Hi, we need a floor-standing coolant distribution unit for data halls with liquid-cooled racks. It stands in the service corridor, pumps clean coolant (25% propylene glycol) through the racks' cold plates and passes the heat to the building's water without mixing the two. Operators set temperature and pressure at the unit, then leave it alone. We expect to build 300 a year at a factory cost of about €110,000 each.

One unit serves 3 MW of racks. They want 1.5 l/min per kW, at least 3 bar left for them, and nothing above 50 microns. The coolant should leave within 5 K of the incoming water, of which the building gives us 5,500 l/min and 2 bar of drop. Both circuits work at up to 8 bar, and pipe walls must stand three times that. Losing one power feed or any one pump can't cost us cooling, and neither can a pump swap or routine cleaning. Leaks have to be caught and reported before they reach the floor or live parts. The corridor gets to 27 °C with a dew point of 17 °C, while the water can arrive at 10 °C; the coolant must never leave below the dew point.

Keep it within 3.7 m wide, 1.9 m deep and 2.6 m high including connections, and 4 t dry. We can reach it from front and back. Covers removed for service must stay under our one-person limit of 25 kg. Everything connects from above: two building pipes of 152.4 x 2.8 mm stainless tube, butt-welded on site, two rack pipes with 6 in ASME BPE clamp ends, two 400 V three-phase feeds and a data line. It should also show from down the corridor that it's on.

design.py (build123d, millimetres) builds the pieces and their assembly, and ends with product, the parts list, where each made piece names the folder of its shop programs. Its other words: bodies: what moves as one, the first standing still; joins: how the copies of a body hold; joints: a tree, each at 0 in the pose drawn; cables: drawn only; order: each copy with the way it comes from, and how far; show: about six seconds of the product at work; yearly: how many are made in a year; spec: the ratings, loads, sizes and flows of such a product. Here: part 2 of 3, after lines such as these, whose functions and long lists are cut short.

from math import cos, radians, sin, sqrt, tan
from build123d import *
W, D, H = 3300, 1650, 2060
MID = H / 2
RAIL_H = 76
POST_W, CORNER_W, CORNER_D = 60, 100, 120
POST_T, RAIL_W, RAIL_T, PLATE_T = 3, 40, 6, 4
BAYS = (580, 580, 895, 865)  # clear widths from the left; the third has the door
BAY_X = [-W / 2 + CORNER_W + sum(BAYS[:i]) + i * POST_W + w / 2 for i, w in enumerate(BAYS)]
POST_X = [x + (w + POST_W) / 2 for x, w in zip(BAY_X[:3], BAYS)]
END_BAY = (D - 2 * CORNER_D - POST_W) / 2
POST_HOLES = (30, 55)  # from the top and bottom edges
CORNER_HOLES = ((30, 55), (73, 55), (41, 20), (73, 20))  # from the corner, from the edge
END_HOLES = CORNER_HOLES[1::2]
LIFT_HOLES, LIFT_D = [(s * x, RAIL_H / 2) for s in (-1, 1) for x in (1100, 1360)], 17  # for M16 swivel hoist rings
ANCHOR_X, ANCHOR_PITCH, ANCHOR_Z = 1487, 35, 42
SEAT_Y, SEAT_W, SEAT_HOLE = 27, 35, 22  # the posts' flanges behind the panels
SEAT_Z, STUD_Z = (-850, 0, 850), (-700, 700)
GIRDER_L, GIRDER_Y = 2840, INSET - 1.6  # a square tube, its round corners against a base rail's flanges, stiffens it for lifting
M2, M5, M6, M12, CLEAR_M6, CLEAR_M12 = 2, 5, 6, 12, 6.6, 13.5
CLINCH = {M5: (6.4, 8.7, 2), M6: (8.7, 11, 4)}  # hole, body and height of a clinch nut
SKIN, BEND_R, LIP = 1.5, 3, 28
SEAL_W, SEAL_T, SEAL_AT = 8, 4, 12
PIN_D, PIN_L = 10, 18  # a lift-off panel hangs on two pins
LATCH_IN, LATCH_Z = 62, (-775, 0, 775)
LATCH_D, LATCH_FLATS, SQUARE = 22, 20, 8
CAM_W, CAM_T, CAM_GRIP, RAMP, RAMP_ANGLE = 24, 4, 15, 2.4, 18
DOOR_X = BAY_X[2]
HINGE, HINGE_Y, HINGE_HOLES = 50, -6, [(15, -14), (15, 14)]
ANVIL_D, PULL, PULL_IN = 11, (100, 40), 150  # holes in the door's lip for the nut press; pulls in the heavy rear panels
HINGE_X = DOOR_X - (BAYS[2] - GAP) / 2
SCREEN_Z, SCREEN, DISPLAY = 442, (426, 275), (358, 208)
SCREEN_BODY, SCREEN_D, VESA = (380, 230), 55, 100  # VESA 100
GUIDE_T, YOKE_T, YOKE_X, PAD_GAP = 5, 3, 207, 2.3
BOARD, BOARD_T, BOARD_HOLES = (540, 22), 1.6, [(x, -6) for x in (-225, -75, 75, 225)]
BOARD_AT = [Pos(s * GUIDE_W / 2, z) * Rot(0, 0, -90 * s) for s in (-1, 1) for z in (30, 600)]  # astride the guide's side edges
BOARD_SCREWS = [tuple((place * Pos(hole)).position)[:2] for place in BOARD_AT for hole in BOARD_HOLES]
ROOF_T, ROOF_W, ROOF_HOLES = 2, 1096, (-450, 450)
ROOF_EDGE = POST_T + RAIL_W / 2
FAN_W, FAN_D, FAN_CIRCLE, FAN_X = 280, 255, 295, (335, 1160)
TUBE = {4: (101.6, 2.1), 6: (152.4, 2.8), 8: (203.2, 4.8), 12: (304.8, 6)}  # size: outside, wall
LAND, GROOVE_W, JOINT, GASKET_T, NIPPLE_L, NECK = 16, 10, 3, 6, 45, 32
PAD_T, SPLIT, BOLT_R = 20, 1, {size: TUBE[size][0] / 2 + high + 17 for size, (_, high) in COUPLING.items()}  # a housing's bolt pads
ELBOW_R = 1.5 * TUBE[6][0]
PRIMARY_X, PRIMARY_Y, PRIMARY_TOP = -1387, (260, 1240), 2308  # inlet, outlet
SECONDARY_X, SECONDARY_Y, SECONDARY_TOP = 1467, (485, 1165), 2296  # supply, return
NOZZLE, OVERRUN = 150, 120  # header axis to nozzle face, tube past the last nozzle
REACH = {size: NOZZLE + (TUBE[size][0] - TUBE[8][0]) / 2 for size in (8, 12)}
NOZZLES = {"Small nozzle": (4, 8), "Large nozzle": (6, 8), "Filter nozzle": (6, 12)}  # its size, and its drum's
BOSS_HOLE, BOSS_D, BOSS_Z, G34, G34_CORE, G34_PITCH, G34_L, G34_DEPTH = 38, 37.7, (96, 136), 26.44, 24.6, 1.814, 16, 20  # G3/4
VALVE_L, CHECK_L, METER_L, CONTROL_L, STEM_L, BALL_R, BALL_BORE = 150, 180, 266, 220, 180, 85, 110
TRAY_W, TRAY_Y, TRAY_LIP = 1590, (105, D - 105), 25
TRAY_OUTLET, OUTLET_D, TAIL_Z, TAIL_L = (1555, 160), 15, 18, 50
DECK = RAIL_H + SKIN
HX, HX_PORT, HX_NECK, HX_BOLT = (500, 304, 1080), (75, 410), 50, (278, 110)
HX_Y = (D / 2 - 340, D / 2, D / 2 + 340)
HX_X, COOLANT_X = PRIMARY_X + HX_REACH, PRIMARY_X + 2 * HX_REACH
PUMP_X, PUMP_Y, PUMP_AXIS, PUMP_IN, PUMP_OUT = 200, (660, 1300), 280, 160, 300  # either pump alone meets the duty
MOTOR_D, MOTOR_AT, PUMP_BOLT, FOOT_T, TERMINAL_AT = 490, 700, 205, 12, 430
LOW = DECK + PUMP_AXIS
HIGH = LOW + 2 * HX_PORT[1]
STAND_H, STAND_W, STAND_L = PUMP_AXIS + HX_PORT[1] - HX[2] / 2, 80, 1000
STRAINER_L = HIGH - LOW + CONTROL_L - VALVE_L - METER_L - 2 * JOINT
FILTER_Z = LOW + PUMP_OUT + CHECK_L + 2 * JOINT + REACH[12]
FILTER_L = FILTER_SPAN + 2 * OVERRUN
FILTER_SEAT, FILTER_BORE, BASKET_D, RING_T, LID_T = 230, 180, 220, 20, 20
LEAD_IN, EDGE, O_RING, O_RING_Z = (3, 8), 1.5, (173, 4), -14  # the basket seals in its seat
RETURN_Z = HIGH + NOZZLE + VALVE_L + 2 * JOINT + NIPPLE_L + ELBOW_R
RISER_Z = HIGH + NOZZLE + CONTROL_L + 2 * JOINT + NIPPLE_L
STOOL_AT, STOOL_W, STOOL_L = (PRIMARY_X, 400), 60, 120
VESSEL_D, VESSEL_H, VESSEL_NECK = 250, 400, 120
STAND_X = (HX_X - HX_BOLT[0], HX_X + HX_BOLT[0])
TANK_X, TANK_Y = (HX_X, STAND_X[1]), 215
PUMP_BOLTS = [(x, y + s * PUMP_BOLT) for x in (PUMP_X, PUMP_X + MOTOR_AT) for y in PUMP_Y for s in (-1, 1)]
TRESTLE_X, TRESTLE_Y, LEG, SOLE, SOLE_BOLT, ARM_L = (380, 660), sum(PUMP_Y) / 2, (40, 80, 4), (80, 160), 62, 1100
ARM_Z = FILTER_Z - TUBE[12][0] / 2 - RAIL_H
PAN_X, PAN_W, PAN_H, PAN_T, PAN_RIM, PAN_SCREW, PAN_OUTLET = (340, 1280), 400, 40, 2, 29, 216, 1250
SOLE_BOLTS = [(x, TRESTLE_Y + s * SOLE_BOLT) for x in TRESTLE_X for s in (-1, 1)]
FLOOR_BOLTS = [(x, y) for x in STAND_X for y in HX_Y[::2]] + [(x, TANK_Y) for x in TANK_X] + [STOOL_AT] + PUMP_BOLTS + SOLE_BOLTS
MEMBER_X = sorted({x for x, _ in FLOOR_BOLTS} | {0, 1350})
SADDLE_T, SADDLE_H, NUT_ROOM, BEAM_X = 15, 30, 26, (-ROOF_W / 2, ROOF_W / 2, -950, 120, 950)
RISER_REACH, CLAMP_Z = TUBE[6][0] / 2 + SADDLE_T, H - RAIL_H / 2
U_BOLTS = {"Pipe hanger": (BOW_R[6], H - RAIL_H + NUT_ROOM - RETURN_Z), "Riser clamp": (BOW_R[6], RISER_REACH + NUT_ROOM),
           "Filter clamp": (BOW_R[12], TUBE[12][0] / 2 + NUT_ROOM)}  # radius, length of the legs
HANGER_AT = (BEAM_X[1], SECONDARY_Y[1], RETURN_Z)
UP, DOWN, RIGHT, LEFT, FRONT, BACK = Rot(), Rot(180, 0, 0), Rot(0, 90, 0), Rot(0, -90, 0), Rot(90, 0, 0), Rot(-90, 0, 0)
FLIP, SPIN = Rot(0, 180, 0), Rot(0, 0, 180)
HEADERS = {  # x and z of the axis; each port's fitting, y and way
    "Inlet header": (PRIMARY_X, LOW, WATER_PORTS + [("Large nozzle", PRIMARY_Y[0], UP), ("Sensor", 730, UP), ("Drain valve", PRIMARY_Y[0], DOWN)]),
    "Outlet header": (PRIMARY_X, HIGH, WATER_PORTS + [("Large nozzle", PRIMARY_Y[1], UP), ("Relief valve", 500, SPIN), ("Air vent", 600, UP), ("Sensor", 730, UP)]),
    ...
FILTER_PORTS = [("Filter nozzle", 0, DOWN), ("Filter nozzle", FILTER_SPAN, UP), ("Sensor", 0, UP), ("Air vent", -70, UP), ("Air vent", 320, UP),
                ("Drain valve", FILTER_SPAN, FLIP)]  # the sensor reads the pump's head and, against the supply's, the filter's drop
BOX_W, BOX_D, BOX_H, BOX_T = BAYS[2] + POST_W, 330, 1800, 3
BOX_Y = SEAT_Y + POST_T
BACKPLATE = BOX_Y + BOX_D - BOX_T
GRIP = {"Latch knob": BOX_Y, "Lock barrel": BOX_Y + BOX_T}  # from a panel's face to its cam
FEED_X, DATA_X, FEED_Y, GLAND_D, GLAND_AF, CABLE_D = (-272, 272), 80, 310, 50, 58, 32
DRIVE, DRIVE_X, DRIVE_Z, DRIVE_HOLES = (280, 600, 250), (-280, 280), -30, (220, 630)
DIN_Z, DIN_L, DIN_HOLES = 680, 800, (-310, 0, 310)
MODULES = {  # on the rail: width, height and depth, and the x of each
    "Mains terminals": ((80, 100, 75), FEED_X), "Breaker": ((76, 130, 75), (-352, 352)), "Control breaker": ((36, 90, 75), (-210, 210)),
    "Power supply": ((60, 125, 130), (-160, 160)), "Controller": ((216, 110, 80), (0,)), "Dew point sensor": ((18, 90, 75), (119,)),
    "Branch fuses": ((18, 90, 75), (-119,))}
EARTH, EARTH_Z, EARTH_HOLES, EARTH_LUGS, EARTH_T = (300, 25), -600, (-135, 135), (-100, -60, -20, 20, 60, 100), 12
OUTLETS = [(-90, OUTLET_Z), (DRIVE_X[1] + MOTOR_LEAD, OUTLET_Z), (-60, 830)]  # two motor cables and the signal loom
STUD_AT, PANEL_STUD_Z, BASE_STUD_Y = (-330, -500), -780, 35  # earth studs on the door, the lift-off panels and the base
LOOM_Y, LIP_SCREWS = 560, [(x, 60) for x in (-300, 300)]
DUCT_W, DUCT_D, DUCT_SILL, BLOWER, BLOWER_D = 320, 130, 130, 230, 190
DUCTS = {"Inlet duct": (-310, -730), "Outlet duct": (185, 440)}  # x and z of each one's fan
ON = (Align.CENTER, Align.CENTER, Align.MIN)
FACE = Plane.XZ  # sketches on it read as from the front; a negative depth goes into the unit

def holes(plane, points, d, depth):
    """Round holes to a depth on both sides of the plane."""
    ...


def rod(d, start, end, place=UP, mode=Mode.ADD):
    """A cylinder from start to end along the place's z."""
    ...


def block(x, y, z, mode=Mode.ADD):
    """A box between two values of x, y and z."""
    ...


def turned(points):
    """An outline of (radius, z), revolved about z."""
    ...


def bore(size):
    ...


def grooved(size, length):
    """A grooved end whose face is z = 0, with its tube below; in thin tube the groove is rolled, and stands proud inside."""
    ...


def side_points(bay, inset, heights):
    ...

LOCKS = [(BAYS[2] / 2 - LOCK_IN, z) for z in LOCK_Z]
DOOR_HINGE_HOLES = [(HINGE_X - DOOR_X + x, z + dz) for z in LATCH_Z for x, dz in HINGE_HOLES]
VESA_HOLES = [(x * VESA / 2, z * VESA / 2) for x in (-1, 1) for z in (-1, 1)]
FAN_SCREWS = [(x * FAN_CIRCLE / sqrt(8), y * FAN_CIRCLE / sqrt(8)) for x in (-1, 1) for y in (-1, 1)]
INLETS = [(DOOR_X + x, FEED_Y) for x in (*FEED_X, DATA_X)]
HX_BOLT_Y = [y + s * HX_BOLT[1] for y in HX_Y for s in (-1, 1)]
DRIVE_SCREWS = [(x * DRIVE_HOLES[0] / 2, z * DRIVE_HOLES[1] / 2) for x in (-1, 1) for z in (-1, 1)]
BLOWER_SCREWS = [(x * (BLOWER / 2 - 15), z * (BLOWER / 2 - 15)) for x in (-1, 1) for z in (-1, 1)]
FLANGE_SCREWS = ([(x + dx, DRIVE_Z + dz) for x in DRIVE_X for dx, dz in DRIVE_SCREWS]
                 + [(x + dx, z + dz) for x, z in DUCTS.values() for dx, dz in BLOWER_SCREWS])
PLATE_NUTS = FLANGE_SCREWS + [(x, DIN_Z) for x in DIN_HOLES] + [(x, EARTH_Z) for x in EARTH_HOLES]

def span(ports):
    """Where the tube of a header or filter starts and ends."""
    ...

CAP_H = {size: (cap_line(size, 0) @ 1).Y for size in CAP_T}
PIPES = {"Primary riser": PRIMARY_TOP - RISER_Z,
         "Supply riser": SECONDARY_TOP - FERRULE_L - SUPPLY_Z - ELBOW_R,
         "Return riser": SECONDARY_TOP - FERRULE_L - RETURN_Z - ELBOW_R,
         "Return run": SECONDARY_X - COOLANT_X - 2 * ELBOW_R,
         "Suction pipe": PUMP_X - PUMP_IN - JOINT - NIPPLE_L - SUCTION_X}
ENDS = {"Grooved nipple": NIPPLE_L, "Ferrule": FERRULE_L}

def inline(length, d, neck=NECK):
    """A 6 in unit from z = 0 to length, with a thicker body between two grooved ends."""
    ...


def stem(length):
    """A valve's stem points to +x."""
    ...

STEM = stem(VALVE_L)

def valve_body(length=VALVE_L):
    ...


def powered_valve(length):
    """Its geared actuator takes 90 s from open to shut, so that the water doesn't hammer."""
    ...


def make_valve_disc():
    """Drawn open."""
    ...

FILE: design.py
def make_hand_valve():
    with BuildPart() as part:
        add(valve_body())
        rod(90, STEM_L - 6, STEM_L, STEM)  # notch plate
        rod(16.1, STEM_L - 6, STEM_L, STEM, Mode.SUBTRACT)
        for y, z in ((-20, 30), (30, -20)):  # end stops
            rod(10, STEM_L, STEM_L + 12, Pos(0, y, z) * STEM)
    return part.part

def make_valve_lever():
    with BuildPart() as part:
        add(make_valve_disc())
        rod(36, STEM_L, STEM_L + 22, STEM)
        block((STEM_L + 2, STEM_L + 20), (-15, 15), (VALVE_L / 2, VALVE_L / 2 + 260))
    return part.part


def make_control_valve():
    """A ball valve of reduced bore, which takes a fifth of the water side's drop when open."""
    wide, narrow = bore(6) / 2, BALL_BORE / 2
    with BuildPart() as part:
        add(turned([(wide, NECK), (narrow, NECK + 16), (narrow, CONTROL_L - NECK - 16), (wide, CONTROL_L - NECK), (90, CONTROL_L - NECK), (90, NECK)]))
        add(powered_valve(CONTROL_L))
        with Locations((0, 0, CONTROL_L / 2)):
            Sphere(BALL_R + 0.05, mode=Mode.SUBTRACT)
        rod(16.1, -90, STEM_L, stem(CONTROL_L), Mode.SUBTRACT)
    return part.part


def make_valve_ball():
    """Drawn open."""
    with BuildPart() as part:
        with Locations((0, 0, CONTROL_L / 2)):
            Sphere(BALL_R)
        rod(16, -90, STEM_L, stem(CONTROL_L))
        rod(BALL_BORE, 0, CONTROL_L, mode=Mode.SUBTRACT)
    return part.part


def make_check_valve():
    return inline(CHECK_L, 195)


def make_flow_meter():
    with BuildPart() as part:
        add(inline(METER_L, 215, 50))
        rod(50, 100, 130, Pos(0, 0, METER_L / 2) * RIGHT)
        rod(110, 130, 210, Pos(0, 0, METER_L / 2) * RIGHT)
    return part.part


def make_strainer():
    leg = Pos(0, 0, STRAINER_L - 170) * Rot(0, 135, 0)
    with BuildPart() as part:
        add(inline(STRAINER_L, 175, 45))
        rod(140, 0, 330, leg)
        rod(170, 330, 355, leg)
        rod(36, 355, 420, leg)  # blow-down valve, which flushes the screen under flow
        rod(50, 80, 140, Pos(0, 0, STRAINER_L / 2) * FRONT)  # pressure-drop switch
        rod(bore(6), 0, STRAINER_L, mode=Mode.SUBTRACT)
    return part.part


def make_exchanger():
    """Water passes up the +y half, coolant down the -y half."""
    x, y, z = (size / 2 for size in HX)
    with BuildPart() as part:
        Box(*HX)
        fillet(part.edges().filter_by(Axis.X), 30)
        for s, way in ((1, LEFT), (-1, RIGHT)):
            block((s * (x - 40), s * (HX_BOLT[0] + 22)), (22 - y, y - 22), (-z, FOOT_T - z))
            block((-x + 30, x - 30), (s * HX_PORT[0] - 12, s * HX_PORT[0] + 12), (-HX_PORT[1], HX_PORT[1]), Mode.SUBTRACT)
            for height in (-HX_PORT[1], HX_PORT[1]):
                port = Pos(0, s * HX_PORT[0], height) * way
                with Locations(port * Pos(0, 0, x + HX_NECK)):
                    add(grooved(4, HX_NECK))
                rod(bore(4), 20 - x, x, port, Mode.SUBTRACT)
        holes(Plane.XY.offset(-z), [(a * HX_BOLT[0], b * HX_BOLT[1]) for a in (-1, 1) for b in (-1, 1)], CLEAR_M12, FOOT_T)
    return part.part


def make_pump():
    """End suction toward -x, discharge upward; close-coupled motor. It is drawn out along +x, and leaves by the wide bay on its side."""
    with BuildPart() as part:
        rod(400, -90, 90, RIGHT)
        fillet(part.edges().filter_by(GeomType.CIRCLE), 35)
        with Locations(LEFT * Pos(0, 0, PUMP_IN)):
            add(grooved(6, PUMP_IN))
        with Locations((0, 0, PUMP_OUT)):
            add(grooved(6, PUMP_OUT))
        rod(240, 90, 240, RIGHT)
        rod(200, 120, 210, RIGHT, Mode.SUBTRACT)
        for z in range(-60, 60, 14):  # the coupling guard's slots
            block((120, 210), (-130, 130), (z, z + 8), Mode.SUBTRACT)
        rod(MOTOR_D - 50, 240, 900, RIGHT)
        with BuildSketch(Plane.YZ.offset(270)):
            with PolarLocations(MOTOR_D / 2 - 15, 24):
                Rectangle(30, 6)
        extrude(amount=600)
        rod(MOTOR_D - 10, 900, 1020, RIGHT)  # fan cowl
        block((TERMINAL_AT - 100, TERMINAL_AT + 100), (-100, 100), (150, 350))  # terminal box
        for x in (0, MOTOR_AT):
            block((x - 50, x + 50), (-PUMP_BOLT - 25, PUMP_BOLT + 25), (-PUMP_AXIS, FOOT_T - PUMP_AXIS))
            block((x - 40, x + 40), (-110, 110), (-PUMP_AXIS, -130))
        holes(Plane.XY.offset(-PUMP_AXIS), [(x, s * PUMP_BOLT) for x in (0, MOTOR_AT) for s in (-1, 1)], CLEAR_M12, FOOT_T)
        rod(320, -50, 50, RIGHT, Mode.SUBTRACT)
        rod(bore(6), 0, PUMP_IN - NECK, LEFT, Mode.SUBTRACT)
        rod(bore(6), 60, PUMP_OUT - NECK, UP, Mode.SUBTRACT)
        rod(45.1, 0, 400, RIGHT, Mode.SUBTRACT)
    return part.part


def make_impeller():
    with BuildPart() as part:
        rod(45, 0, 400, RIGHT)
        rod(220, 25, 35, RIGHT)
        with BuildSketch(Plane.YZ.offset(25)):
            with PolarLocations(72, 6):
                Rectangle(70, 6, rotation=40)
        extrude(amount=-60)
        block((140, 190), (-35, 35), (-35, 35))  # shaft coupling
    return part.part


def make_filter_element():
    """The cage of a pleated mesh basket: coolant enters its mouth at z = 0 and leaves through its wall."""
    length, groove = FILTER_L + NIPPLE_L - FILTER_SEAT - RING_T + 1, (O_RING_Z - 2.7, O_RING_Z + 2.7)
    body = length - 45
    with BuildPart() as part:
        rod(BASKET_D, 0, body)
        rod(FILTER_BORE - 0.4, -RING_T - 2, 0)
        rod(FILTER_BORE, *groove, mode=Mode.SUBTRACT)
        rod(FILTER_BORE - 1.6 * O_RING[1], *groove)  # squeezes the ring by a fifth
        with Locations((0, 0, body / 2)):
            with PolarLocations(BASKET_D / 2 - 10, 8, 22.5):
                Box(60, 50, body - 40, mode=Mode.SUBTRACT)
            with PolarLocations(bore(12) / 2 - 21.5, 4, 45):  # skids, 1.5 off the shell, lead it into the seat and carry its far end
                Box(40, 4, body)
        block((-70, 70), (-6, 6), (body, length))  # the lid stops this handle after 2 mm
        block((-58, 58), (-6, 6), (body, length - 12), Mode.SUBTRACT)
        rod(FILTER_BORE - 14, -RING_T - 2, body - 6, mode=Mode.SUBTRACT)
    return part.part


def make_filter_ring():
    return Torus(sum(O_RING) / 2, O_RING[1] / 2)


def plug():
    """The G3/4 stem and hexagon of a fitting whose shoulder is z = 0."""
    with BuildPart() as part:
        with BuildSketch():
            RegularPolygon(18, 6, major_radius=False)
        extrude(amount=14)
        rod(G34, -G34_L, 0)
    return part.part


def make_sensor():
    with BuildPart() as part:
        add(plug())
        rod(8, -90, 0)
        rod(32, 14, 80)
        rod(12, 80, 95)
    return part.part


def make_air_vent():
    with BuildPart() as part:
        add(plug())
        rod(48, 14, 85)
        rod(12, 85, 98)
    return part.part


def make_relief_valve():
    with BuildPart() as part:
        add(plug())
        rod(36, 14, 70)
        rod(28, 70, 120)
        rod(30, 0, 45, Pos(0, 0, 42) * RIGHT)
    return part.part


def make_ball_valve():
    with BuildPart() as part:
        add(plug())
        rod(36, 14, 55)
        rod(19, 55, 75)
        rod(12, 0, 30, Pos(0, 0, 35) * FRONT)
        block((-30, 30), (-36, -28), (28, 42))
    return part.part


def make_drain_valve():
    """An angle valve, whose hose tail points to +y."""
    with BuildPart() as part:
        add(plug())
        rod(36, 14, 55)
        rod(19, 0, 55, Pos(0, 0, 35) * BACK)
        rod(12, 55, 63)
        block((-30, 30), (-7, 7), (63, 71))
    return part.part


def make_tray_outlet():
    """Hangs under a tray's hole; its hose tail points to -y."""
    tail = Pos(0, 0, -TAIL_Z) * FRONT
    with BuildPart() as part:
        rod(26, -TAIL_Z - 13, 0)
        rod(19, 0, TAIL_L, tail)
        rod(OUTLET_D, -TAIL_Z - 9, 0, mode=Mode.SUBTRACT)
        rod(OUTLET_D - 1, 0, TAIL_L, tail, Mode.SUBTRACT)
    return part.part


def make_expansion_vessel():
    """Short enough to unscrew under the return header, and for its gas valve to take an angle chuck."""
    top = VESSEL_NECK + VESSEL_H
    with BuildPart() as part:
        rod(VESSEL_D, VESSEL_NECK, top)
        fillet(part.edges().filter_by(GeomType.CIRCLE), 70)
        add(plug())
        rod(36, 14, VESSEL_NECK)
        rod(24, 0, 40, Pos(0, 0, 95) * RIGHT)  # lock-shield valve and drain
        rod(20, top, top + 12)  # gas valve
    return part.part


def make_make_up_unit():
    half = (TANK_X[1] - TANK_X[0]) / 2
    with BuildPart() as part:
        Box(2 * half - 50, 200, 560, align=ON)
        fillet(part.edges().filter_by(Axis.Z), 25)
        block((-half - 20, half + 20), (-60, 60), (0, FOOT_T))
        holes(Plane.XY, [(-half, 0), (half, 0)], CLEAR_M12, FOOT_T)
        rod(80, 560, 585, Pos(0, -50, 0))  # filler cap
        block((-80, 80), (10, 100), (560, 650))  # pump
    return part.part


# ---------------------------------------------------------------- bought: door furniture
def barrel(play=0):
    """A quarter-turn latch's threaded double-D barrel, behind the panel's face at z = 0."""
    with BuildPart() as part:
        rod(LATCH_D + play, -16, 0)
        Box(2 * LATCH_D, LATCH_FLATS + play, 40, mode=Mode.INTERSECT)
    return part.part


def make_latch_body():
    with BuildPart() as part:
        rod(28, 0, 4)
        chamfer(part.edges().sort_by(Axis.Z)[-1], 2)
        add(barrel())
        rod(14.1, -16, 4, mode=Mode.SUBTRACT)
    return part.part


def make_lock_body():
    with BuildPart() as part:
        block((-24, 60), (-21, 21), (0, 4))
        fillet(part.edges().filter_by(Axis.Z), 4)
        with BuildSketch(Plane.XZ.offset(-14)):  # finger pull along the top
            with Locations((18, 4)):
                Ellipse(40, 14)
                Rectangle(80, 14, align=(Align.CENTER, Align.MIN), mode=Mode.INTERSECT)
        extrude(amount=-7)
        add(barrel())
        rod(14.1, -16, 4, mode=Mode.SUBTRACT)
    return part.part


def spindle(grip):
    cam_z = -grip
    with BuildPart() as part:
        rod(14, -16.1, 4)
        rod(18, cam_z, -16.1)
        block((-SQUARE / 2, SQUARE / 2), (-SQUARE / 2, SQUARE / 2), (cam_z - CAM_T + 0.3, cam_z))
        rod(M6, cam_z - CAM_T, cam_z + 10, mode=Mode.SUBTRACT)
        rod(19, 4, 10)
    return part.part


def make_latch_knob():
    with BuildPart() as part:
        add(spindle(GRIP["Latch knob"]))
        with BuildSketch(Plane.XY.offset(10)):
            SlotOverall(34, 10, rotation=90)
        extrude(amount=10)
        fillet(part.edges().group_by(Axis.Z)[-1], 3)
    return part.part


def make_lock_barrel():
    with BuildPart() as part:
        add(spindle(GRIP["Lock barrel"]))
        block((-1, 1), (-5, 5), (5, 10), Mode.SUBTRACT)
    return part.part


def make_nut(thread, across, height):
    with BuildPart() as part:
        with BuildSketch():
            RegularPolygon(across / 2, 6, major_radius=False)
            Circle(thread / 2, mode=Mode.SUBTRACT)
        extrude(amount=height)
    return part.part

def make_hinge_leaf(side):
    """The leaf toward -x or +x of a hinge whose pin is the z axis."""
    with BuildPart() as part:
        block((2 * side, side * HINGE / 2), (-HINGE_Y - 5, -HINGE_Y), (-HINGE / 2, HINGE / 2))
        fillet(part.edges().filter_by(Axis.Y).group_by(Axis.X)[-1 if side > 0 else 0], 4)
        rod(12.4, -HINGE / 2, HINGE / 2, mode=Mode.SUBTRACT)
        for z in ([(-12, 12)] if side > 0 else [(-HINGE / 2, -12.05), (12.05, HINGE / 2)]):
            rod(11.6, *z)
            block((0, 8 * side), (-HINGE_Y - 5, 5), z)
        rod(6.1 if side > 0 else 6, -HINGE / 2, HINGE / 2, mode=Mode.SUBTRACT if side > 0 else Mode.ADD)
        with Locations(*[Pos(side * x, -HINGE_Y - 5, z) * FRONT for x, z in HINGE_HOLES]):
            CounterSinkHole(2.75, 5.6, 5, 90)
    return part.part

def make_panel_pull():
    """A pocket that snaps in behind a panel's face at z = 0."""
    w, h = PULL
    with BuildPart() as part:
        block((-w / 2 - 5, w / 2 + 5), (-h / 2 - 5, h / 2 + 5), (0, 2))
        block((-w / 2, w / 2), (-h / 2, h / 2), (-22, 0))
        block((-8, 8), (-h / 2 - 0.7, h / 2 + 0.7), (-SKIN - 3, -SKIN))  # barbs
        block((1.5 - w / 2, w / 2 - 1.5), (1.5 - h / 2, h / 2 - 1.5), (-20.5, 2), Mode.SUBTRACT)
    return part.part


def make_touchscreen():
    with BuildPart() as part:
        with BuildSketch(FACE.offset(GUIDE_T)):
            RectangleRounded(*SCREEN, 5)
        extrude(amount=7)
        chamfer(part.edges().group_by(Axis.Y)[0], 2)
        with BuildSketch(FACE.offset(GUIDE_T + 7)):
            Rectangle(*DISPLAY)
        extrude(amount=-1.5, mode=Mode.SUBTRACT)
        with BuildSketch(FACE.offset(GUIDE_T)):
            RectangleRounded(*SCREEN_BODY, 3)
        extrude(amount=-GUIDE_T - SCREEN_D)
        holes(FACE.offset(-SCREEN_D), VESA_HOLES, 4, 10)
    return part.part


# ---------------------------------------------------------------- bought: electrical parts with their backs on z = 0
def make_drive():
    w, h, d = DRIVE
    with BuildPart() as part:
        Box(w, h, d, align=ON)
        chamfer(part.edges().group_by(Axis.Z)[-1], 12)
        Box(w, h + 60, 4, align=ON)
        block((-45, 45), (100, 240), (d, d + 12))  # keypad
        holes(Plane.XY, DRIVE_SCREWS, CLEAR_M6, 4)
    return part.part


def make_din_rail():
    """EN 60715 top hat, 35 x 7.5."""
    with BuildPart() as part:
        Box(DIN_L, 27, 7.5, align=ON)
        block((-DIN_L / 2, DIN_L / 2), (-17.5, 17.5), (6.5, 7.5))
        block((-DIN_L / 2, DIN_L / 2), (-12.5, 12.5), (1, 7.5), Mode.SUBTRACT)
        holes(Plane.XY, [(x, 0) for x in DIN_HOLES], CLEAR_M6, 1)
    return part.part


def make_module(w, h, d):
    """A unit that clips on the top hat rail, with a raised front between its terminals."""
    with BuildPart() as part:
        block((-w / 2, w / 2), (-h / 2, h / 2), (4, d - 20))
        block((-w / 2, w / 2), (-22, 22), (d - 20, d))
        block((-w / 2, w / 2), (-17.5, 17.5), (6.5, 7.5), Mode.SUBTRACT)
        block((-w / 2, w / 2), (-17, 17), (4, 6.5), Mode.SUBTRACT)
    return part.part


def make_fan():
    half = FAN_W / 2
    with BuildPart() as part:
        block((-half, half), (-half, half), (-80, 0))
        fillet(part.edges().filter_by(Axis.Z), 15)
        rod(FAN_D, -80, 0, mode=Mode.SUBTRACT)
        holes(Plane.XY, FAN_SCREWS, M6, 14)
        with BuildSketch(Plane.XY, Plane.XY.offset(2 - 80)):  # a finger guard on each face
            with GridLocations(12, 0, 21, 1):
                Rectangle(2, FAN_D + 10)
        extrude(amount=-2)
        rod(90, -70, 0)
    return part.part


def make_cabinet_fan():
    with BuildPart() as part:
        Box(BLOWER, BLOWER, 4, align=ON)
        rod(BLOWER_D + 10, 0, 70)
        rod(BLOWER_D, 0, 70, mode=Mode.SUBTRACT)
        holes(Plane.XY, BLOWER_SCREWS, CLEAR_M6, 4)
        with BuildSketch(Plane.XY.offset(70)):  # finger guard
            with GridLocations(12, 0, 15, 1):
                Rectangle(2, BLOWER_D + 10)
            Circle(BLOWER_D / 2 + 3, mode=Mode.INTERSECT)
        extrude(amount=-2)
        rod(70, 10, 70)
    return part.part


def make_gland():
    with BuildPart() as part:
        add(make_nut(CABLE_D, GLAND_AF, 8))
        rod(GLAND_AF - 2, 8, 40)
        rod(GLAND_D, -12, 0)
        rod(CABLE_D, -12, 40, mode=Mode.SUBTRACT)
    return part.part


def make_grommet():
    hole, r, t = CABLE_D / 2, GLAND_D / 2, ROOF_T
    return turned([(hole, 3), (r + 3, 3), (r + 3, 0), (r, 0), (r, -t), (r + 1.2, -t), (r - 1, -t - 5), (hole, -t - 5)])


def make_cable_clip():
    """Pushes over the tip of a rail's flange, at x = 0; its tie hangs below."""
    with BuildPart() as part:
        block((-14, 2), (-7, 7), (-3, RAIL_T + 2))
        block((-14, 0), (-7, 7), (0, RAIL_T), Mode.SUBTRACT)
        rod(28, -9, -4, Pos(0, 0, -15) * RIGHT)
        rod(24, -9, -4, Pos(0, 0, -15) * RIGHT, Mode.SUBTRACT)
    return part.part


# ---------------------------------------------------------------- bought: fasteners
def make_screw(d, length, head, height):
    """A button head screw; its head bears on z = 0."""
    return turned([(0, -length), (d / 2, -length), (d / 2, 0), (head / 2, 0), (head / 2, height / 5), (head / 4, height), (0, height)])


def make_countersunk_screw():
    return turned([(0, -10), (2.5, -10), (2.5, -3.1), (5.6, 0), (0, 0)])


def make_bolt(length):
    with BuildPart() as part:
        add(make_nut(6, 18, 7.5))
        rod(12, -length, 7.5)
    return part.part


def make_clinch_nut(d):
    hole, body, height = CLINCH[d]
    return turned([(d / 2, -0.9), (hole / 2, -0.9), (hole / 2, 0), (body / 2, 0), (body / 2, height), (d / 2, height)])


def make_hanging_pin():
    return turned([(0, -8), (M6 / 2, -8), (M6 / 2, 0), (PIN_D / 2, 0), (PIN_D / 2, PIN_L - 5), (2, PIN_L), (0, PIN_L)])


def make_pin(d, start, end):
    with BuildPart() as part:
        rod(d, start, end)
    return part.part


def make_earth_stud():
    return turned([(0, 0), (7, 0), (7, 3), (3, 3), (3, 16), (0, 16)])


# ---------------------------------------------------------------- where each copy stands, and in what order it goes in
AT, WHERE, JOINS, ORDER, JOINTS, BODIES, CABLES = {}, {}, [], [], [], {"frame": []}, []


def put(piece, *places):
    """Stands a copy at each place, and gives their names."""
    first = len(AT.setdefault(piece, [])) + 1
    AT[piece] += places
    names = [f"{piece}-{first + i}" for i in range(len(places))]
    WHERE.update(zip(names, places))
    return names


def way_of(place, local=(0, 0, 1)):
    return [round(v, 6) for v in (place * Pos(local)).position - place.position]


def point(place, local=(0, 0, 0)):
    return list((place * Pos(local)).position)


def fit(names, local=(0, 0, 1), travel=60, steps=ORDER):
    """Each copy comes in from this way of its own; those that share a way share a step."""
    ways = {}
    for name in names:
        ways.setdefault(tuple(way_of(WHERE[name], local)), []).append(name)
    steps += [{"put": together, "from": list(way), "travel": travel} for way, together in ways.items()]
    return names


def group(name, steps):
    ORDER.append({"group": name, "steps": steps})
    return ["@" + name]


def bring(names, way, travel, steps=ORDER):
    steps.append({"put": names, "from": way, "travel": travel})
    return names


def join(how, names, others):
    JOINS.extend([a, b, how] for a in names for b in others)


def at(frame, points, depth=0, way=FRONT):
    """Places on a wall's face, or at a depth behind it, that look out of the wall."""
    return [frame * Pos(x, depth, z) * way for x, z in points]


OUT, IN, ABOVE, BELOW = (0, -1, 0), (0, 1, 0), (0, 0, 1), (0, 0, -1)
LONG_WALLS = [Pos(0, 0, MID), Pos(0, D, MID) * SPIN]
END_WALLS = [Pos(s * W / 2, D / 2, MID) * Rot(0, 0, s * 90) for s in (-1, 1)]
CORNERS = [wall * turn * Pos(-W / 2, 0, 0) for wall in LONG_WALLS for turn in (UP, FLIP)]
DOOR = LONG_WALLS[0] * Pos(DOOR_X, 0, 0)


def welded_frame(rail, turn, bars, girders=()):
    """Two long rails, MIG-welded to the end rails, and to their girders or the bars between them; gives the steps."""
    edge = turn * Pos(0, POST_T, -MID)
    rails, ends = put(rail, *[wall * edge for wall in LONG_WALLS]), put("End rail", *[wall * edge for wall in END_WALLS])
    join("weld", rails, ends)
    join("weld", girders or rails, bars)
    sides = [[name] for name in rails]
    for side, name, girder in zip(sides, rails, girders):  # the nuts for the hoist rings go in before the girder shuts the rail
        steps = [{"put": [name]}]
        nuts = fit(put("Lifting nut", *at(WHERE[name], LIFT_HOLES, RAIL_T, BACK)), steps=steps)
        join("weld", [name], nuts + bring([girder], way_of(WHERE[name], IN), 60, steps))
        side[:] = group(name.lower(), steps)
    return [{"put": sides[0]}] + [{"put": row, "from": IN, "travel": 60} for row in (ends + bars, sides[1])]


def drained(piece, place, outlet):
    """Welds its outlet under a tray or pan; gives the sheet and its group."""
    sheet = put(piece, place)
    steps = [{"put": sheet}]
    join("weld", sheet, fit(put("Tray outlet", outlet), BELOW, steps=steps))
    return sheet, group(sheet[0].lower(), steps)


# Base, trays, trestles and exchangers
ALONG_Y = Rot(0, 0, 90) * Pos(0, -RAIL_W / 2, 0)
members = dict(zip(MEMBER_X, put("Cross member", *[Pos(x, D / 2, 0) * ALONG_Y for x in MEMBER_X])))
girders = put("Base girder", *[wall * Pos(-GIRDER_L / 2, GIRDER_Y + RAIL_H / 2, RAIL_H / 2 - MID) * RIGHT for wall in LONG_WALLS])
steps = welded_frame("Base rail", UP, list(members.values()), girders)
for x, y in FLOOR_BOLTS:
    join("weld", put("Weld nut", Pos(x, y, RAIL_H - RAIL_T) * DOWN), [members[x]])
bring([f"Weld nut-{i + 1}" for i in range(len(FLOOR_BOLTS))], (-1, 0, 0), 40, steps)
join("weld", ["Base rail-1"], fit(put("Earth stud", *[Pos(x, BASE_STUD_Y, RAIL_H) for x in BAY_X]), steps=steps))
ORDER.append({"put": group("base", steps)})
fit(put("Small nut", *[place * Pos(0, 0, 3) for place in AT["Earth stud"]]))
anchors = [wall * Pos(s * ANCHOR_X, 0, -MID) for wall in LONG_WALLS for s in (-1, 1)]
fit(put("Anchor bracket", *[a * Pos(0, POST_T + RAIL_T, RAIL_T) for a in anchors]), IN)
fit(put("Long screw", *[p for a in anchors for p in at(a, [(i * ANCHOR_PITCH, ANCHOR_Z) for i in (-1, 0, 1)], POST_T)]))
for piece, side in (("Left tray", -1), ("Right tray", 1)):
    sheet, unit = drained(piece, Pos(side * TRAY_W / 2, D / 2, RAIL_H), Pos(side * TRAY_OUTLET[0], TRAY_OUTLET[1], RAIL_H))
    bring(unit, ABOVE, 100)
    join("glue", sheet, [member for x, member in members.items() if x * side > 0])  # only sealant round its holes: the plant's bolts hold it
for n, x in enumerate(TRESTLE_X, 1):
    sole = put("Trestle sole", Pos(x, TRESTLE_Y, DECK))
    steps = [{"put": sole}]
    leg = fit(put("Trestle leg", Pos(x, TRESTLE_Y, DECK + FOOT_T)), steps=steps)
    join("weld", leg, sole + fit(put("Trestle arm", Pos(x, TRESTLE_Y, ARM_Z) * ALONG_Y), steps=steps))
    bring(group(f"trestle {n}", steps), ABOVE, 60)
fit(put("Bolt", *[Pos(x, y, DECK + FOOT_T) for x, y in SOLE_BOLTS]))
for y in PUMP_Y:
    bring(drained("Drip pan", Pos(sum(PAN_X) / 2, y, ARM_Z - PAN_H), Pos(PAN_OUTLET, y, ARM_Z - PAN_H))[1], BELOW, 60)
    fit(put("Bright screw", *[Pos(x, y + s * PAN_SCREW, ARM_Z - PAN_T) * DOWN for x in TRESTLE_X for s in (-1, 1)]))
fit(put("Header stool", Pos(*STOOL_AT, DECK)))
ORDER.append({"put": put("Short bolt", Pos(*STOOL_AT, DECK + PLATE_T)), "path": [[0, 0, 30], [-100, 0, 0]]})
fit(put("Exchanger stand", *[Pos(x, D / 2, DECK) * turn for x, turn in zip(STAND_X, (UP, SPIN))]))
for x, side in zip(STAND_X, (-1, 1)):
    ORDER.append({"put": put("Short bolt", *[Pos(x, y, DECK + PLATE_T) for y in HX_Y[::2]]), "path": [[0, 0, 30], [side * 100, 0, 0]]})
exchangers = fit(put("Exchanger", *[Pos(HX_X, y, (LOW + HIGH) / 2) for y in HX_Y]))
for x, side in zip(STAND_X, (-1, 1)):
    feet = [Pos(x, y, DECK + STAND_H) for y in HX_BOLT_Y]
    ORDER.append({"put": put("Bolt", *[p * Pos(0, 0, -PLATE_T) * DOWN for p in feet]), "path": [[0, 0, -35], [side * 100, 0, 0]]})
    ORDER.append({"put": put("Nut", *[p * Pos(0, 0, FOOT_T) for p in feet]), "path": [[0, 0, 15], [side * 100, 0, 0]]})


def vessel(piece, axis, ports, size=8):
    """A drum, TIG-welded with its caps, nozzles and bosses; its fittings screwed in; gives its steps and nozzles."""
    start, end = span(ports)
    shell = put(piece, axis * Pos(0, start, 0))
    steps, nozzles, fittings = [{"put": shell}], [], []
    caps = [axis * Pos(0, start - CAP_H[size], 0) * BACK, axis * Pos(0, end + CAP_H[size], 0) * FRONT]
    if piece == "Filter shell":  # a seat inside, and a grooved end in place of the second cap
        join("weld", shell, fit(put("Filter seat", axis * Pos(0, start + FILTER_SEAT, 0) * BACK), BELOW, FILTER_SEAT + 30, steps))
        join("weld", shell, fit(put("Filter nipple", axis * Pos(0, end + NIPPLE_L, 0) * BACK), steps=steps))
    join("weld", shell, fit(put("Dished cap", *caps) if size == 8 else put("Filter cap", caps[0]), BELOW, steps=steps))
    for fitting, y, way in ports:
        face = axis * Pos(0, y, 0) * way * Pos(0, 0, REACH[size])
        if fitting in NOZZLES:
            nozzles += put(fitting, face)
        else:
            fittings.append((fitting, put("Boss", face * Pos(0, 0, BOSS_Z[1] - NOZZLE))[0]))
    join("weld", shell, fit(nozzles + [boss for _, boss in fittings], steps=steps))
    for fitting, boss in fittings:
        fit(put(fitting, WHERE[boss]), travel=100, steps=steps)
    return steps, nozzles


def clamp(piece, place, ends, turn=SPIN):
    """Closes two halves round a joint, from front and rear."""
    ring = Location(Plane(place.position, (0, 1, 0), [-abs(v) for v in way_of(place)]))
    halves = put(piece, ring, ring * turn)
    join("clamp", halves, ends)
    return halves


def connect(unit, way, joints, kind="Rigid", room=10, then=()):
    """Brings a unit into its gaskets and couples it; each joint is (face, size, copy that is there, copy that comes)."""
    gaskets, halves = [], []
    for face, size, *ends in joints:
        gaskets += put(f"Gasket {size} in", face * Pos(0, 0, JOINT / 2))
        halves += clamp(f"{kind} half {size} in", WHERE[gaskets[-1]], ends)
    bring(gaskets, way, 20)
    ORDER.append({"put": unit, "path": [[100 * v for v in way], *then]})
    fit(halves, (1, 0, 0), TUBE[size][0] / 2 + room)
    fit(put("Coupling bolt", *[WHERE[half] * Pos(PAD_T, BOLT_R[size], 0) * RIGHT for half in halves]), travel=BOLT_R[size] + room)


def nuts_on(bolt, height):
    """A lock nut on each leg of a U-bolt, this far from its origin."""
    radius = U_BOLTS[bolt.rpartition("-")[0]][0]
    return put("Lock nut", *[WHERE[bolt] * Pos(0, s * radius, height) for s in (-1, 1)])


def mover(name, on, copies, place, axis, **more):
    """A body that turns about an axis of its place."""
    BODIES[name] = list(copies)
    JOINTS.append({"name": name, "type": "hinge", "on": on, "moves": name, "at": point(place), "axis": way_of(place, axis), **more})


def chain(face, last, units):
    """Couples 6 in units one behind the other; gives the free face and the copy that has it."""
    for piece, length, turn, *joint in units:
        place = face * Pos(0, 0, JOINT) * turn
        unit = put(piece, place)
        if joint:
            unit += put({"Hand valve": "Valve lever", "Stop valve": "Valve disc", "Control valve": "Valve ball"}[piece], place)
            mover(joint[0], "frame", unit[1:], place * stem(length), BELOW, range=[0, 90], holds_by=unit)
        connect(unit, way_of(face), [(face, 6, last, unit[0])])
        face, last = face * Pos(0, 0, JOINT + length), unit[0]
    return face, last


def spool(name, face, last, lengths, kind="Rigid", hung=False):
    """Butt-welds a grooved end, tubes and elbows in a row and couples them on; gives the far face and its copy."""
    here = face * Pos(0, 0, JOINT + NIPPLE_L)
    row = put("Grooved nipple", face * Pos(0, 0, JOINT) * DOWN)
    steps = [{"put": row[:1]}]
    for piece, turn in lengths:
        here *= turn
        row += bring(put(piece, here * Pos(0, 0, ENDS.get(piece, 0))), way_of(here), 40, steps)
        join("weld", row[-2:-1], row[-1:])
        here *= Pos(ELBOW_R, 0, ELBOW_R) * RIGHT if piece == "Elbow" else Pos(0, 0, (PIPES | ENDS)[piece])
    if hung:
        fit(put("Pipe hanger", Pos(HANGER_AT)), BELOW, 300, steps)
    connect(group(name, steps), way_of(face), [(face, 6, last, row[0])], kind)
    return here, row[-1]


def header(piece, way, mates):
    """Couples a header's first nozzles on their mates, flexibly, to take up their scatter; gives the other nozzles."""
    x, z, ports = HEADERS[piece]
    steps, nozzles = vessel(piece, Pos(x, 0, z), ports)
    size = NOZZLES[ports[0][0]][0]
    connect(group(piece.lower(), steps), way, [(WHERE[n], size, m, n) for m, n in zip(mates, nozzles)], "Flexible")
    return [(WHERE[n], n) for n in nozzles[len(mates):]]


# Facility water: stop valve, strainer, meter, exchangers, control valve
inlet, = header("Inlet header", (-1, 0, 0), exchangers)
outlet, = header("Outlet header", (-1, 0, 0), exchangers)
inlet = chain(*inlet, [("Flow meter", METER_L, UP), ("Strainer", STRAINER_L, Rot(0, 0, -15)), ("Stop valve", VALVE_L, UP, "water valve")])
outlet = chain(*outlet, [("Control valve", CONTROL_L, UP, "control valve")])
for name, start, y in zip(("water inlet", "water outlet"), (inlet, outlet), PRIMARY_Y):
    _, riser = spool(name, *start, [("Primary riser", UP)])
    join("glue", [riser], fit(put("Lower insulation", Pos(PRIMARY_X, y, RISER_Z + 10)), travel=PIPES["Primary riser"]))

# Coolant: return valve, exchangers, duty and standby pump branches, meter, supply
branches, pumps, outlets = header("Suction header", (1, 0, 0), exchangers), [], []
back, = header("Return header", (1, 0, 0), exchangers)
back = chain(*back, [("Hand valve", VALVE_L, SPIN, "return valve")])
for n, (start, y, turn) in enumerate(zip(branches, PUMP_Y, (Pos(0, 0, VALVE_L) * FLIP, SPIN)), 1):  # both levers swing inward
    valve = chain(*start, [("Hand valve", VALVE_L, turn, f"suction valve {n}")])
    face, last = spool(f"suction pipe {n}", *valve, [("Suction pipe", UP), ("Grooved nipple", UP)], "Flexible")
    pump = put("Pump", Pos(PUMP_X, y, LOW)) + put("Impeller", Pos(PUMP_X, y, LOW))
    mover(f"pump {n}", "frame", pump[1:], WHERE[pump[0]], (1, 0, 0))
    connect(pump, (1, 0, 0), [(face, 6, last, pump[0])], "Flexible", then=[[0, 0, TRAY_LIP]])
    pumps += pump[:1]
fit(put("Make up unit", Pos(sum(TANK_X) / 2, TANK_Y, DECK)))
for feet in (PUMP_BOLTS, [(x, TANK_Y) for x in TANK_X]):
    fit(put("Bolt", *[Pos(x, y, DECK + FOOT_T) for x, y in feet]))

for n, (pump, y) in enumerate(zip(pumps, PUMP_Y), 1):
    face, last = chain(Pos(PUMP_X, y, LOW + PUMP_OUT), pump, [("Check valve", CHECK_L, UP)])
    steps, nozzles = vessel("Filter shell", Pos(PUMP_X, y, FILTER_Z) * Rot(0, 0, -90), FILTER_PORTS, 12)
    connect(group(f"filter {n}", steps), ABOVE, [(face, 6, last, nozzles[0])], room=120)
    straps = fit(put("Filter clamp", *[Pos(x, y, FILTER_Z) * DOWN for x in TRESTLE_X]), BELOW, 340)
    for nuts, out in zip(zip(*[nuts_on(strap, TUBE[12][0] / 2 + RAIL_T) for strap in straps]), (40, -40)):
        ORDER.append({"put": list(nuts), "path": [[0, 0, -25], [-50, 0, 0], [0, out, 0]]})
    seat = WHERE[f"Filter seat-{n}"] * Pos(0, 0, RING_T)
    steps = [{"put": put("Filter element", seat)}]
    ring = fit(put("Filter ring", seat * Pos(0, 0, O_RING_Z)), BELOW, 30, steps)
    bring(group(f"basket {n}", steps), (1, 0, 0), 640)
    join("press", ring, [f"Filter element-{n}", f"Filter seat-{n}"])  # the squeezed ring's friction; it pulls out by hand
    mouth = WHERE[f"Filter nipple-{n}"]
    lid = put("Filter lid", mouth * Pos(0, 0, JOINT) * DOWN)
    connect(lid, (1, 0, 0), [(mouth, 12, f"Filter nipple-{n}", lid[0])])
    outlets.append(chain(WHERE[nozzles[1]], nozzles[1], [("Hand valve", VALVE_L, Rot(0, 0, 90), f"discharge valve {n}")])[1])
supply, = header("Supply header", ABOVE, outlets)
supply = chain(*supply, [("Flow meter", METER_L, SPIN)])
SUPPLY_FACE, SUPPLY_RIM = spool("supply", *supply, [("Elbow", SPIN), ("Supply riser", UP), ("Ferrule", UP)])
RETURN_FACE, RETURN_RIM = spool("return", *back, [("Elbow", UP), ("Return run", UP), ("Elbow", SPIN), ("Return riser", UP), ("Ferrule", UP)], hung=True)


def on_seats(wall, i, heights, depth, way=FRONT):
    """Places on the posts' flanges at both sides of a front or rear bay."""
    return at(Pos(BAY_X[i], 0, 0) * LONG_WALLS[wall], side_points(BAYS[i], SEAT_HOLE, heights), depth, way)


# Posts, electrical cabinet, roof frame. Serrated screws bite through the paint and earth what they hold
posts = [Pos(x, 0, 0) * wall for wall in LONG_WALLS for x in POST_X]
inserts = {"Clinch nut M6": [p for i in range(4) for p in on_seats(1, i, SEAT_Z, BOX_Y, BACK)] + [p for i in (0, 1, 3) for p in on_seats(0, i, SEAT_Z[2:], BOX_Y, BACK)],
           "Clinch nut M5": at(LONG_WALLS[0], [(HINGE_X - x, z + dz) for z in LATCH_Z for x, dz in HINGE_HOLES], POST_T, BACK),
           "Cabinet stud": on_seats(0, 2, STUD_Z, SEAT_Y, BACK)}
for piece, place in zip(["Corner post"] * 4 + ["Post", "Hinge post"] + ["Post"] * 4, CORNERS + posts):
    upright = put(piece, place)
    steps = [{"put": upright}]
    for insert, places in inserts.items():
        near = [p for p in places if abs(p.position.X - place.position.X) < 150 and abs(p.position.Y - place.position.Y) < 50]
        join("press", upright, fit(put(insert, *near), BELOW if insert == "Cabinet stud" else ABOVE, steps=steps))
    bring(group(upright[0].lower(), steps), way_of(place, (-1, -1, 0) if piece == "Corner post" else OUT), 60)
fit(put("End post", *END_WALLS), OUT)
lap_screws = [p for s in (-1, 1) for c in CORNERS for p in at(c, [(x, s * (MID - z)) for x, z in CORNER_HOLES])
              + [c * Pos(0, y, s * (MID - z)) * LEFT for y, z in END_HOLES]]
lap_screws += [p for s in (-1, 1) for c in posts + END_WALLS for p in at(c, [(0, s * (MID - z)) for z in POST_HOLES])]
fit(put("Black screw", *[p for p in lap_screws if p.position.Z < MID]))

PLATE = DOOR * Pos(0, BACKPLATE, 0) * FRONT
box = put("Cabinet back", DOOR)
steps = [{"put": box}]
join("weld", box, fit(put("Cabinet side", *[DOOR * turn * Pos(-BOX_W / 2, BOX_Y, 0) for turn in (UP, FLIP)]), (-1, 0, 0), 100, steps))
join("press", box, fit(put("Clinch nut M6", *[PLATE * Pos(x, z, -BOX_T) * DOWN for x, z in PLATE_NUTS]), steps=steps))
for piece, (x, _) in DUCTS.items():  # stitch-welded, and sealed along the seams
    top = Pos(DOOR_X + x, BOX_Y + BOX_D, H)
    front = fit(put("Duct front", top), IN, steps=steps)
    join("weld", box + front, fit(put(piece, top), IN, steps=steps))
lips = [DOOR * turn * Pos(0, 0, BOX_H / 2) for turn in (FLIP, UP)]
join("press", box, fit(put("Clinch nut M6", *[lip * Pos(x, y, -BOX_T) * DOWN for lip in lips for x, y in LIP_SCREWS]), steps=steps))
fit(put("Cabinet lip", lips[0]), steps=steps)
fit(put("Bright screw", *[lips[0] * Pos(x, y, SKIN) for x, y in LIP_SCREWS]), steps=steps)
ways_in = [Pos(x, y, MID + BOX_H / 2 - BOX_T) * DOWN for x, y in INLETS] + [PLATE * Pos(p) for p in OUTLETS]
fit(put("Gland", *ways_in[:2], *ways_in[3:5]) + put("Loom gland", *ways_in[2::3]) + put("Gland nut", *[p * Pos(0, 0, -BOX_T) * DOWN for p in ways_in]), steps=steps)
fit(put("Earth bar", PLATE * Pos(0, EARTH_Z)), travel=350, steps=steps)
for piece, x, z in [("Drive", x, DRIVE_Z) for x in DRIVE_X] + [("Cabinet fan", *p) for p in DUCTS.values()]:
    steps.append({"put": put(piece, PLATE * Pos(x, z)), "path": [[0, -20, 0], [-x / 3, 0, 0], [0, -330, 0]]})
over_keepers = [[0, -150, 0], [0, 0, 110], [0, -300, 0]]
steps.append({"put": put("DIN rail", PLATE * Pos(0, DIN_Z)), "path": over_keepers})
for side in (-1, 1):
    screws = put("Long screw", *[PLATE * Pos(x, z, 4) for x, z in FLANGE_SCREWS if x * side > 0])
    steps.append({"put": screws, "path": [[0, -280, 0], [-100 * side, 0, 0], [0, -70, 0]]})
fit(put("Bright screw", *[PLATE * Pos(x, DIN_Z, 1) for x in DIN_HOLES], *[PLATE * Pos(x, EARTH_Z, EARTH_T) for x in EARTH_LUGS])
    + put("Bar screw", *[PLATE * Pos(x, EARTH_Z, EARTH_T) for x in EARTH_HOLES]), travel=350, steps=steps)
modules = [name for piece, (_, xs) in MODULES.items() for name in put(piece, *[PLATE * Pos(x, DIN_Z) for x in xs])]
steps.append({"put": modules, "path": over_keepers})
join("snap", ["DIN rail-1"], modules)
ORDER.append({"put": group("cabinet", steps), "path": [[0, 20, 0], [0, 0, H]]})
nuts = put("Small nut", *on_seats(0, 2, STUD_Z, BOX_Y + BOX_T, BACK))
ORDER += [{"put": pair, "path": [[0, 20, 0], [across, 0, 0], [0, -100, 0]]} for pair, across in ((nuts[:2], 150), (nuts[2:], -150))]

RISERS = [(PRIMARY_X, PRIMARY_Y, 1), (SECONDARY_X, SECONDARY_Y, -1)]  # and the side on which their beam lies
beams = put("Roof beam", *[Pos(x, D / 2, H) * Rot(0, 0, 90) * DOWN * Pos(0, -RAIL_W / 2, 0) for x in BEAM_X])
clips = put("Cable clip", *[Pos(x + RAIL_W / 2, LOOM_Y, H - RAIL_H) for x in BEAM_X[:2]])
beams += put("Roof beam", *[Pos(x + s * RISER_REACH, D / 2, H) * Rot(0, 0, 90 * s) * DOWN for x, _, s in RISERS])
bring(group("roof frame", welded_frame("Top rail", FLIP, beams)), ABOVE, 300)
JOINS += [[clip, beam, "clamp"] for clip, beam in zip(fit(clips, (1, 0, 0), 30), beams)]
upper = [p for p in lap_screws if p.position.Z > MID]
bright = [p for p in upper if p.position.Y < 1 and POST_X[0] + 1 < p.position.X < POST_X[2] + 1]
spare = [p for wall in LONG_WALLS for x in POST_X for p in at(Pos(-x, 0, 0) * wall, [(0, MID - z) for z in POST_HOLES], POST_T)]
fit(put("Black screw", *[p for p in upper if p not in bright]) + put("Bright screw", *bright, *spare))
ORDER.append({"put": nuts_on("Pipe hanger-1", H - RAIL_H + RAIL_T - RETURN_Z), "path": [[0, 0, 30], [60, 0, 0], [0, 0, 100]]})
for x, ys, s in RISERS:
    places = [Pos(x, y, CLAMP_Z) * Rot(0, 90 * s, 0) for y in ys]
    ORDER.append({"put": put("Pipe saddle", *places), "path": [[0, 0, 60], [40 * s, 0, 0], [0, 0, 60]]})
    straps = put("Riser clamp", *places)
    ORDER.append({"put": straps, "path": [[-40 * s, 0, 0], [0, 0, 100], [-100 * s, 0, 0]]})
    fit([nut for strap in straps for nut in nuts_on(strap, RISER_REACH + RAIL_T)])
for n, y in enumerate(PRIMARY_Y, 1):
    join("glue", [f"Primary riser-{n}"], fit(put("Insulation", Pos(PRIMARY_X, y, CLAMP_Z + SADDLE_H / 2)), travel=300))


def latch(name, panel, place, body, knob, steps):
    """A quarter-turn latch whose cam points along its place's x; gives the cam and its screw."""
    unit = put(body, place) + put(knob, place)
    bring(unit, OUT, 50, steps)
    nut = fit(put("Latch nut", place * Pos(0, 0, -SKIN) * DOWN), travel=40, steps=steps)
    behind = place * Pos(0, 0, -GRIP[knob])
    late = put("Panel cam", behind) + put("Long screw", behind * Pos(0, 0, -CAM_T) * DOWN)
    BODIES[panel] += unit[:1] + nut
    mover(name, panel, unit[1:] + late, place, ABOVE, range=[0, 90], holds_by=unit)
    return late


def earthed(sheet, place, steps):
    """Welds an earth stud to a door or panel; gives the stud and its nut."""
    stud = fit(put("Earth stud", place), steps=steps)
    join("weld", sheet, stud)
    return stud + fit(put("Small nut", place * Pos(0, 0, 3)), steps=steps)


seats = ["Corner post-1", "Post-1", "Post-1", "Hinge post-1", "Hinge post-1", "Post-2", "Post-2", "Corner post-2"]
seals = put("Seal strip", *[Pos(x + s * (width / 2 - SEAL_AT), SEAT_Y, MID) for x, width in zip(BAY_X, BAYS) for s in (-1, 1)])
JOINS += [[seal, seat, "glue"] for seal, seat in zip(fit(seals, OUT), seats)]
SCREEN_AT = DOOR * Pos(0, 0, SCREEN_Z)
door = put("Door", DOOR)
steps, cams = [{"put": door[:1]}], []
clinch = fit(put("Clinch nut M5", *at(DOOR, DOOR_HINGE_HOLES, SKIN, BACK)), steps=steps)
stud = earthed(door, *at(DOOR, [STUD_AT], SKIN, BACK), steps)
guide = fit(put("Light guide", DOOR * Pos(0, SKIN, 0)), IN, steps=steps)
join("press", door, clinch)
join("glue", door, guide)  # on elastic tape
door += clinch + stud + guide + fit(put("Halo", SCREEN_AT), OUT, steps=steps) + fit(put("Touchscreen", SCREEN_AT), OUT, 80, steps)
pads = fit(put("Yoke pad", *at(SCREEN_AT, side_points(2 * YOKE_X, -14, (-55, 55)), SKIN + GUIDE_T + PAD_GAP, BACK)), steps=steps)
yoke = fit(put("Screen yoke", SCREEN_AT), IN, steps=steps)
join("glue", yoke, pads)
door += pads + yoke + fit(put("Screen screw", *at(SCREEN_AT, VESA_HOLES, SCREEN_D + YOKE_T, BACK)), steps=steps)
board_y = SKIN + GUIDE_T + BOARD_T
door += fit(put("Light board", *[DOOR * Pos(0, board_y, 0) * FRONT * place for place in BOARD_AT]), BELOW, steps=steps)
door += fit(put("Board screw", *at(DOOR, BOARD_SCREWS, board_y, BACK)), steps=steps)
pins = [Pos(HINGE_X, HINGE_Y, MID + z) for z in LATCH_Z]
mover("door", "frame", door, pins[1], BELOW, range=[0, 165], after={"lock 1": 90, "lock 2": 90})
for n, place in enumerate(at(DOOR, LOCKS), 1):
    cams += latch(f"lock {n}", "door", place, "Lock body", "Lock barrel", steps)
bring(group("door", steps), OUT, 100)
for pin in pins:
    BODIES["door"] += bring(put("Post leaf", pin) + put("Door leaf", pin), OUT, 30)[1:]
for side, body in ((-1, "frame"), (1, "door")):
    BODIES[body] += fit(put("Hinge screw", *[p for pin in pins for p in at(pin, [(side * x, z) for x, z in HINGE_HOLES], -HINGE_Y - 5)]))
for late in cams:
    rise = H - RAIL_H - 28 - WHERE[late].position.Z
    ORDER.append({"put": [late], "path": [[0, 14, 0], [-65, 0, 0], [0, -18, 0], [0, 0, rise], [0, 150, 0], [0, 0, 300]]})
ORDER.append({"put": put("Cabinet lip", lips[1]), "path": [[0, 140, 0], [2100, 0, 0]]})
fit(put("Bright screw", *[lips[1] * Pos(x, y, SKIN) for x, y in LIP_SCREWS]))
for wall in END_WALLS:  # the end panels are screwed from inside
    for s in (-1, 1):
        bay = wall * Pos(s * (END_BAY + POST_W) / 2, 0, 0)
        fit(put("End panel", bay), OUT)
        fit(put("Sheet screw", *at(bay, side_points(END_BAY, SEAT_HOLE, SEAT_Z), SEAT_Y + POST_T, BACK)), travel=20)
for n, (piece, i) in enumerate((("Narrow panel", 0), ("Narrow panel", 1), ("Wide panel", 3)), 1):
    name, bay, cams = f"panel {n}", LONG_WALLS[0] * Pos(BAY_X[i], 0, 0), []
    fit(put("Hanging pin", *on_seats(0, i, SEAT_Z[2:], SEAT_Y)))
    BODIES[name] = put(piece, bay)
    steps = [{"put": BODIES[name][:1]}]
    BODIES[name] += earthed(BODIES[name], *at(bay, [(0, PANEL_STUD_Z)], SKIN, BACK), steps)
    JOINTS.append({"name": name, "type": "slide", "on": "frame", "moves": name, "at": point(bay), "axis": OUT, "range": [0, 300],
                   "comes_out": True, "after": {f"latch {n}{k}": 90 for k in "abcdef"}})  # past its pins it is carried by hand
    for k, (x, z) in zip("abcdef", side_points(BAYS[i], LATCH_IN, LATCH_Z)):
        cams += latch(f"latch {n}{k}", name, bay * Pos(x, 0, z) * FRONT * (UP if x > 0 else SPIN), "Latch body", "Latch knob", steps)
    bring(group(name, steps), OUT, 100)
    for late in (cams[::2], cams[1::2]):
        ORDER.append({"put": late, "path": [[0, 30, 0], [0, 0, H]]})

# Roof and rear panels
for piece, index in (("Left roof", -1), ("Middle roof", 0), ("Right roof", 1)):
    sheet = put(piece, Pos(index * ROOF_W, 0, H))
    steps = [{"put": sheet}]
    if index == 0:
        join("snap", sheet, fit(put("Grommet", *[Pos(x, y, H + ROOF_T) for x, y in INLETS]), steps=steps))
    if index == 1:  # sealant under the pan keeps drips from creeping out below it
        join("glue", sheet, fit(put("Roof pan", Pos(SECONDARY_X, sum(SECONDARY_Y) / 2, H + ROOF_T)), steps=steps))
    if index >= 0:
        fit(put("Roof fan", Pos(FAN_X[index], D / 2, H)), BELOW, steps=steps)
        fit(put("Long screw", *[Pos(FAN_X[index] + x, D / 2 + y, H + ROOF_T) for x, y in FAN_SCREWS]), steps=steps)
        sheet = group(piece.lower(), steps)
    bring(sheet, ABOVE, 300)

fit(put("Black screw", *[Pos(i * ROOF_W + x, y, H + ROOF_T) for i in (-1, 0, 1) for x in ROOF_HOLES for y in (ROOF_EDGE, D - ROOF_EDGE)]))
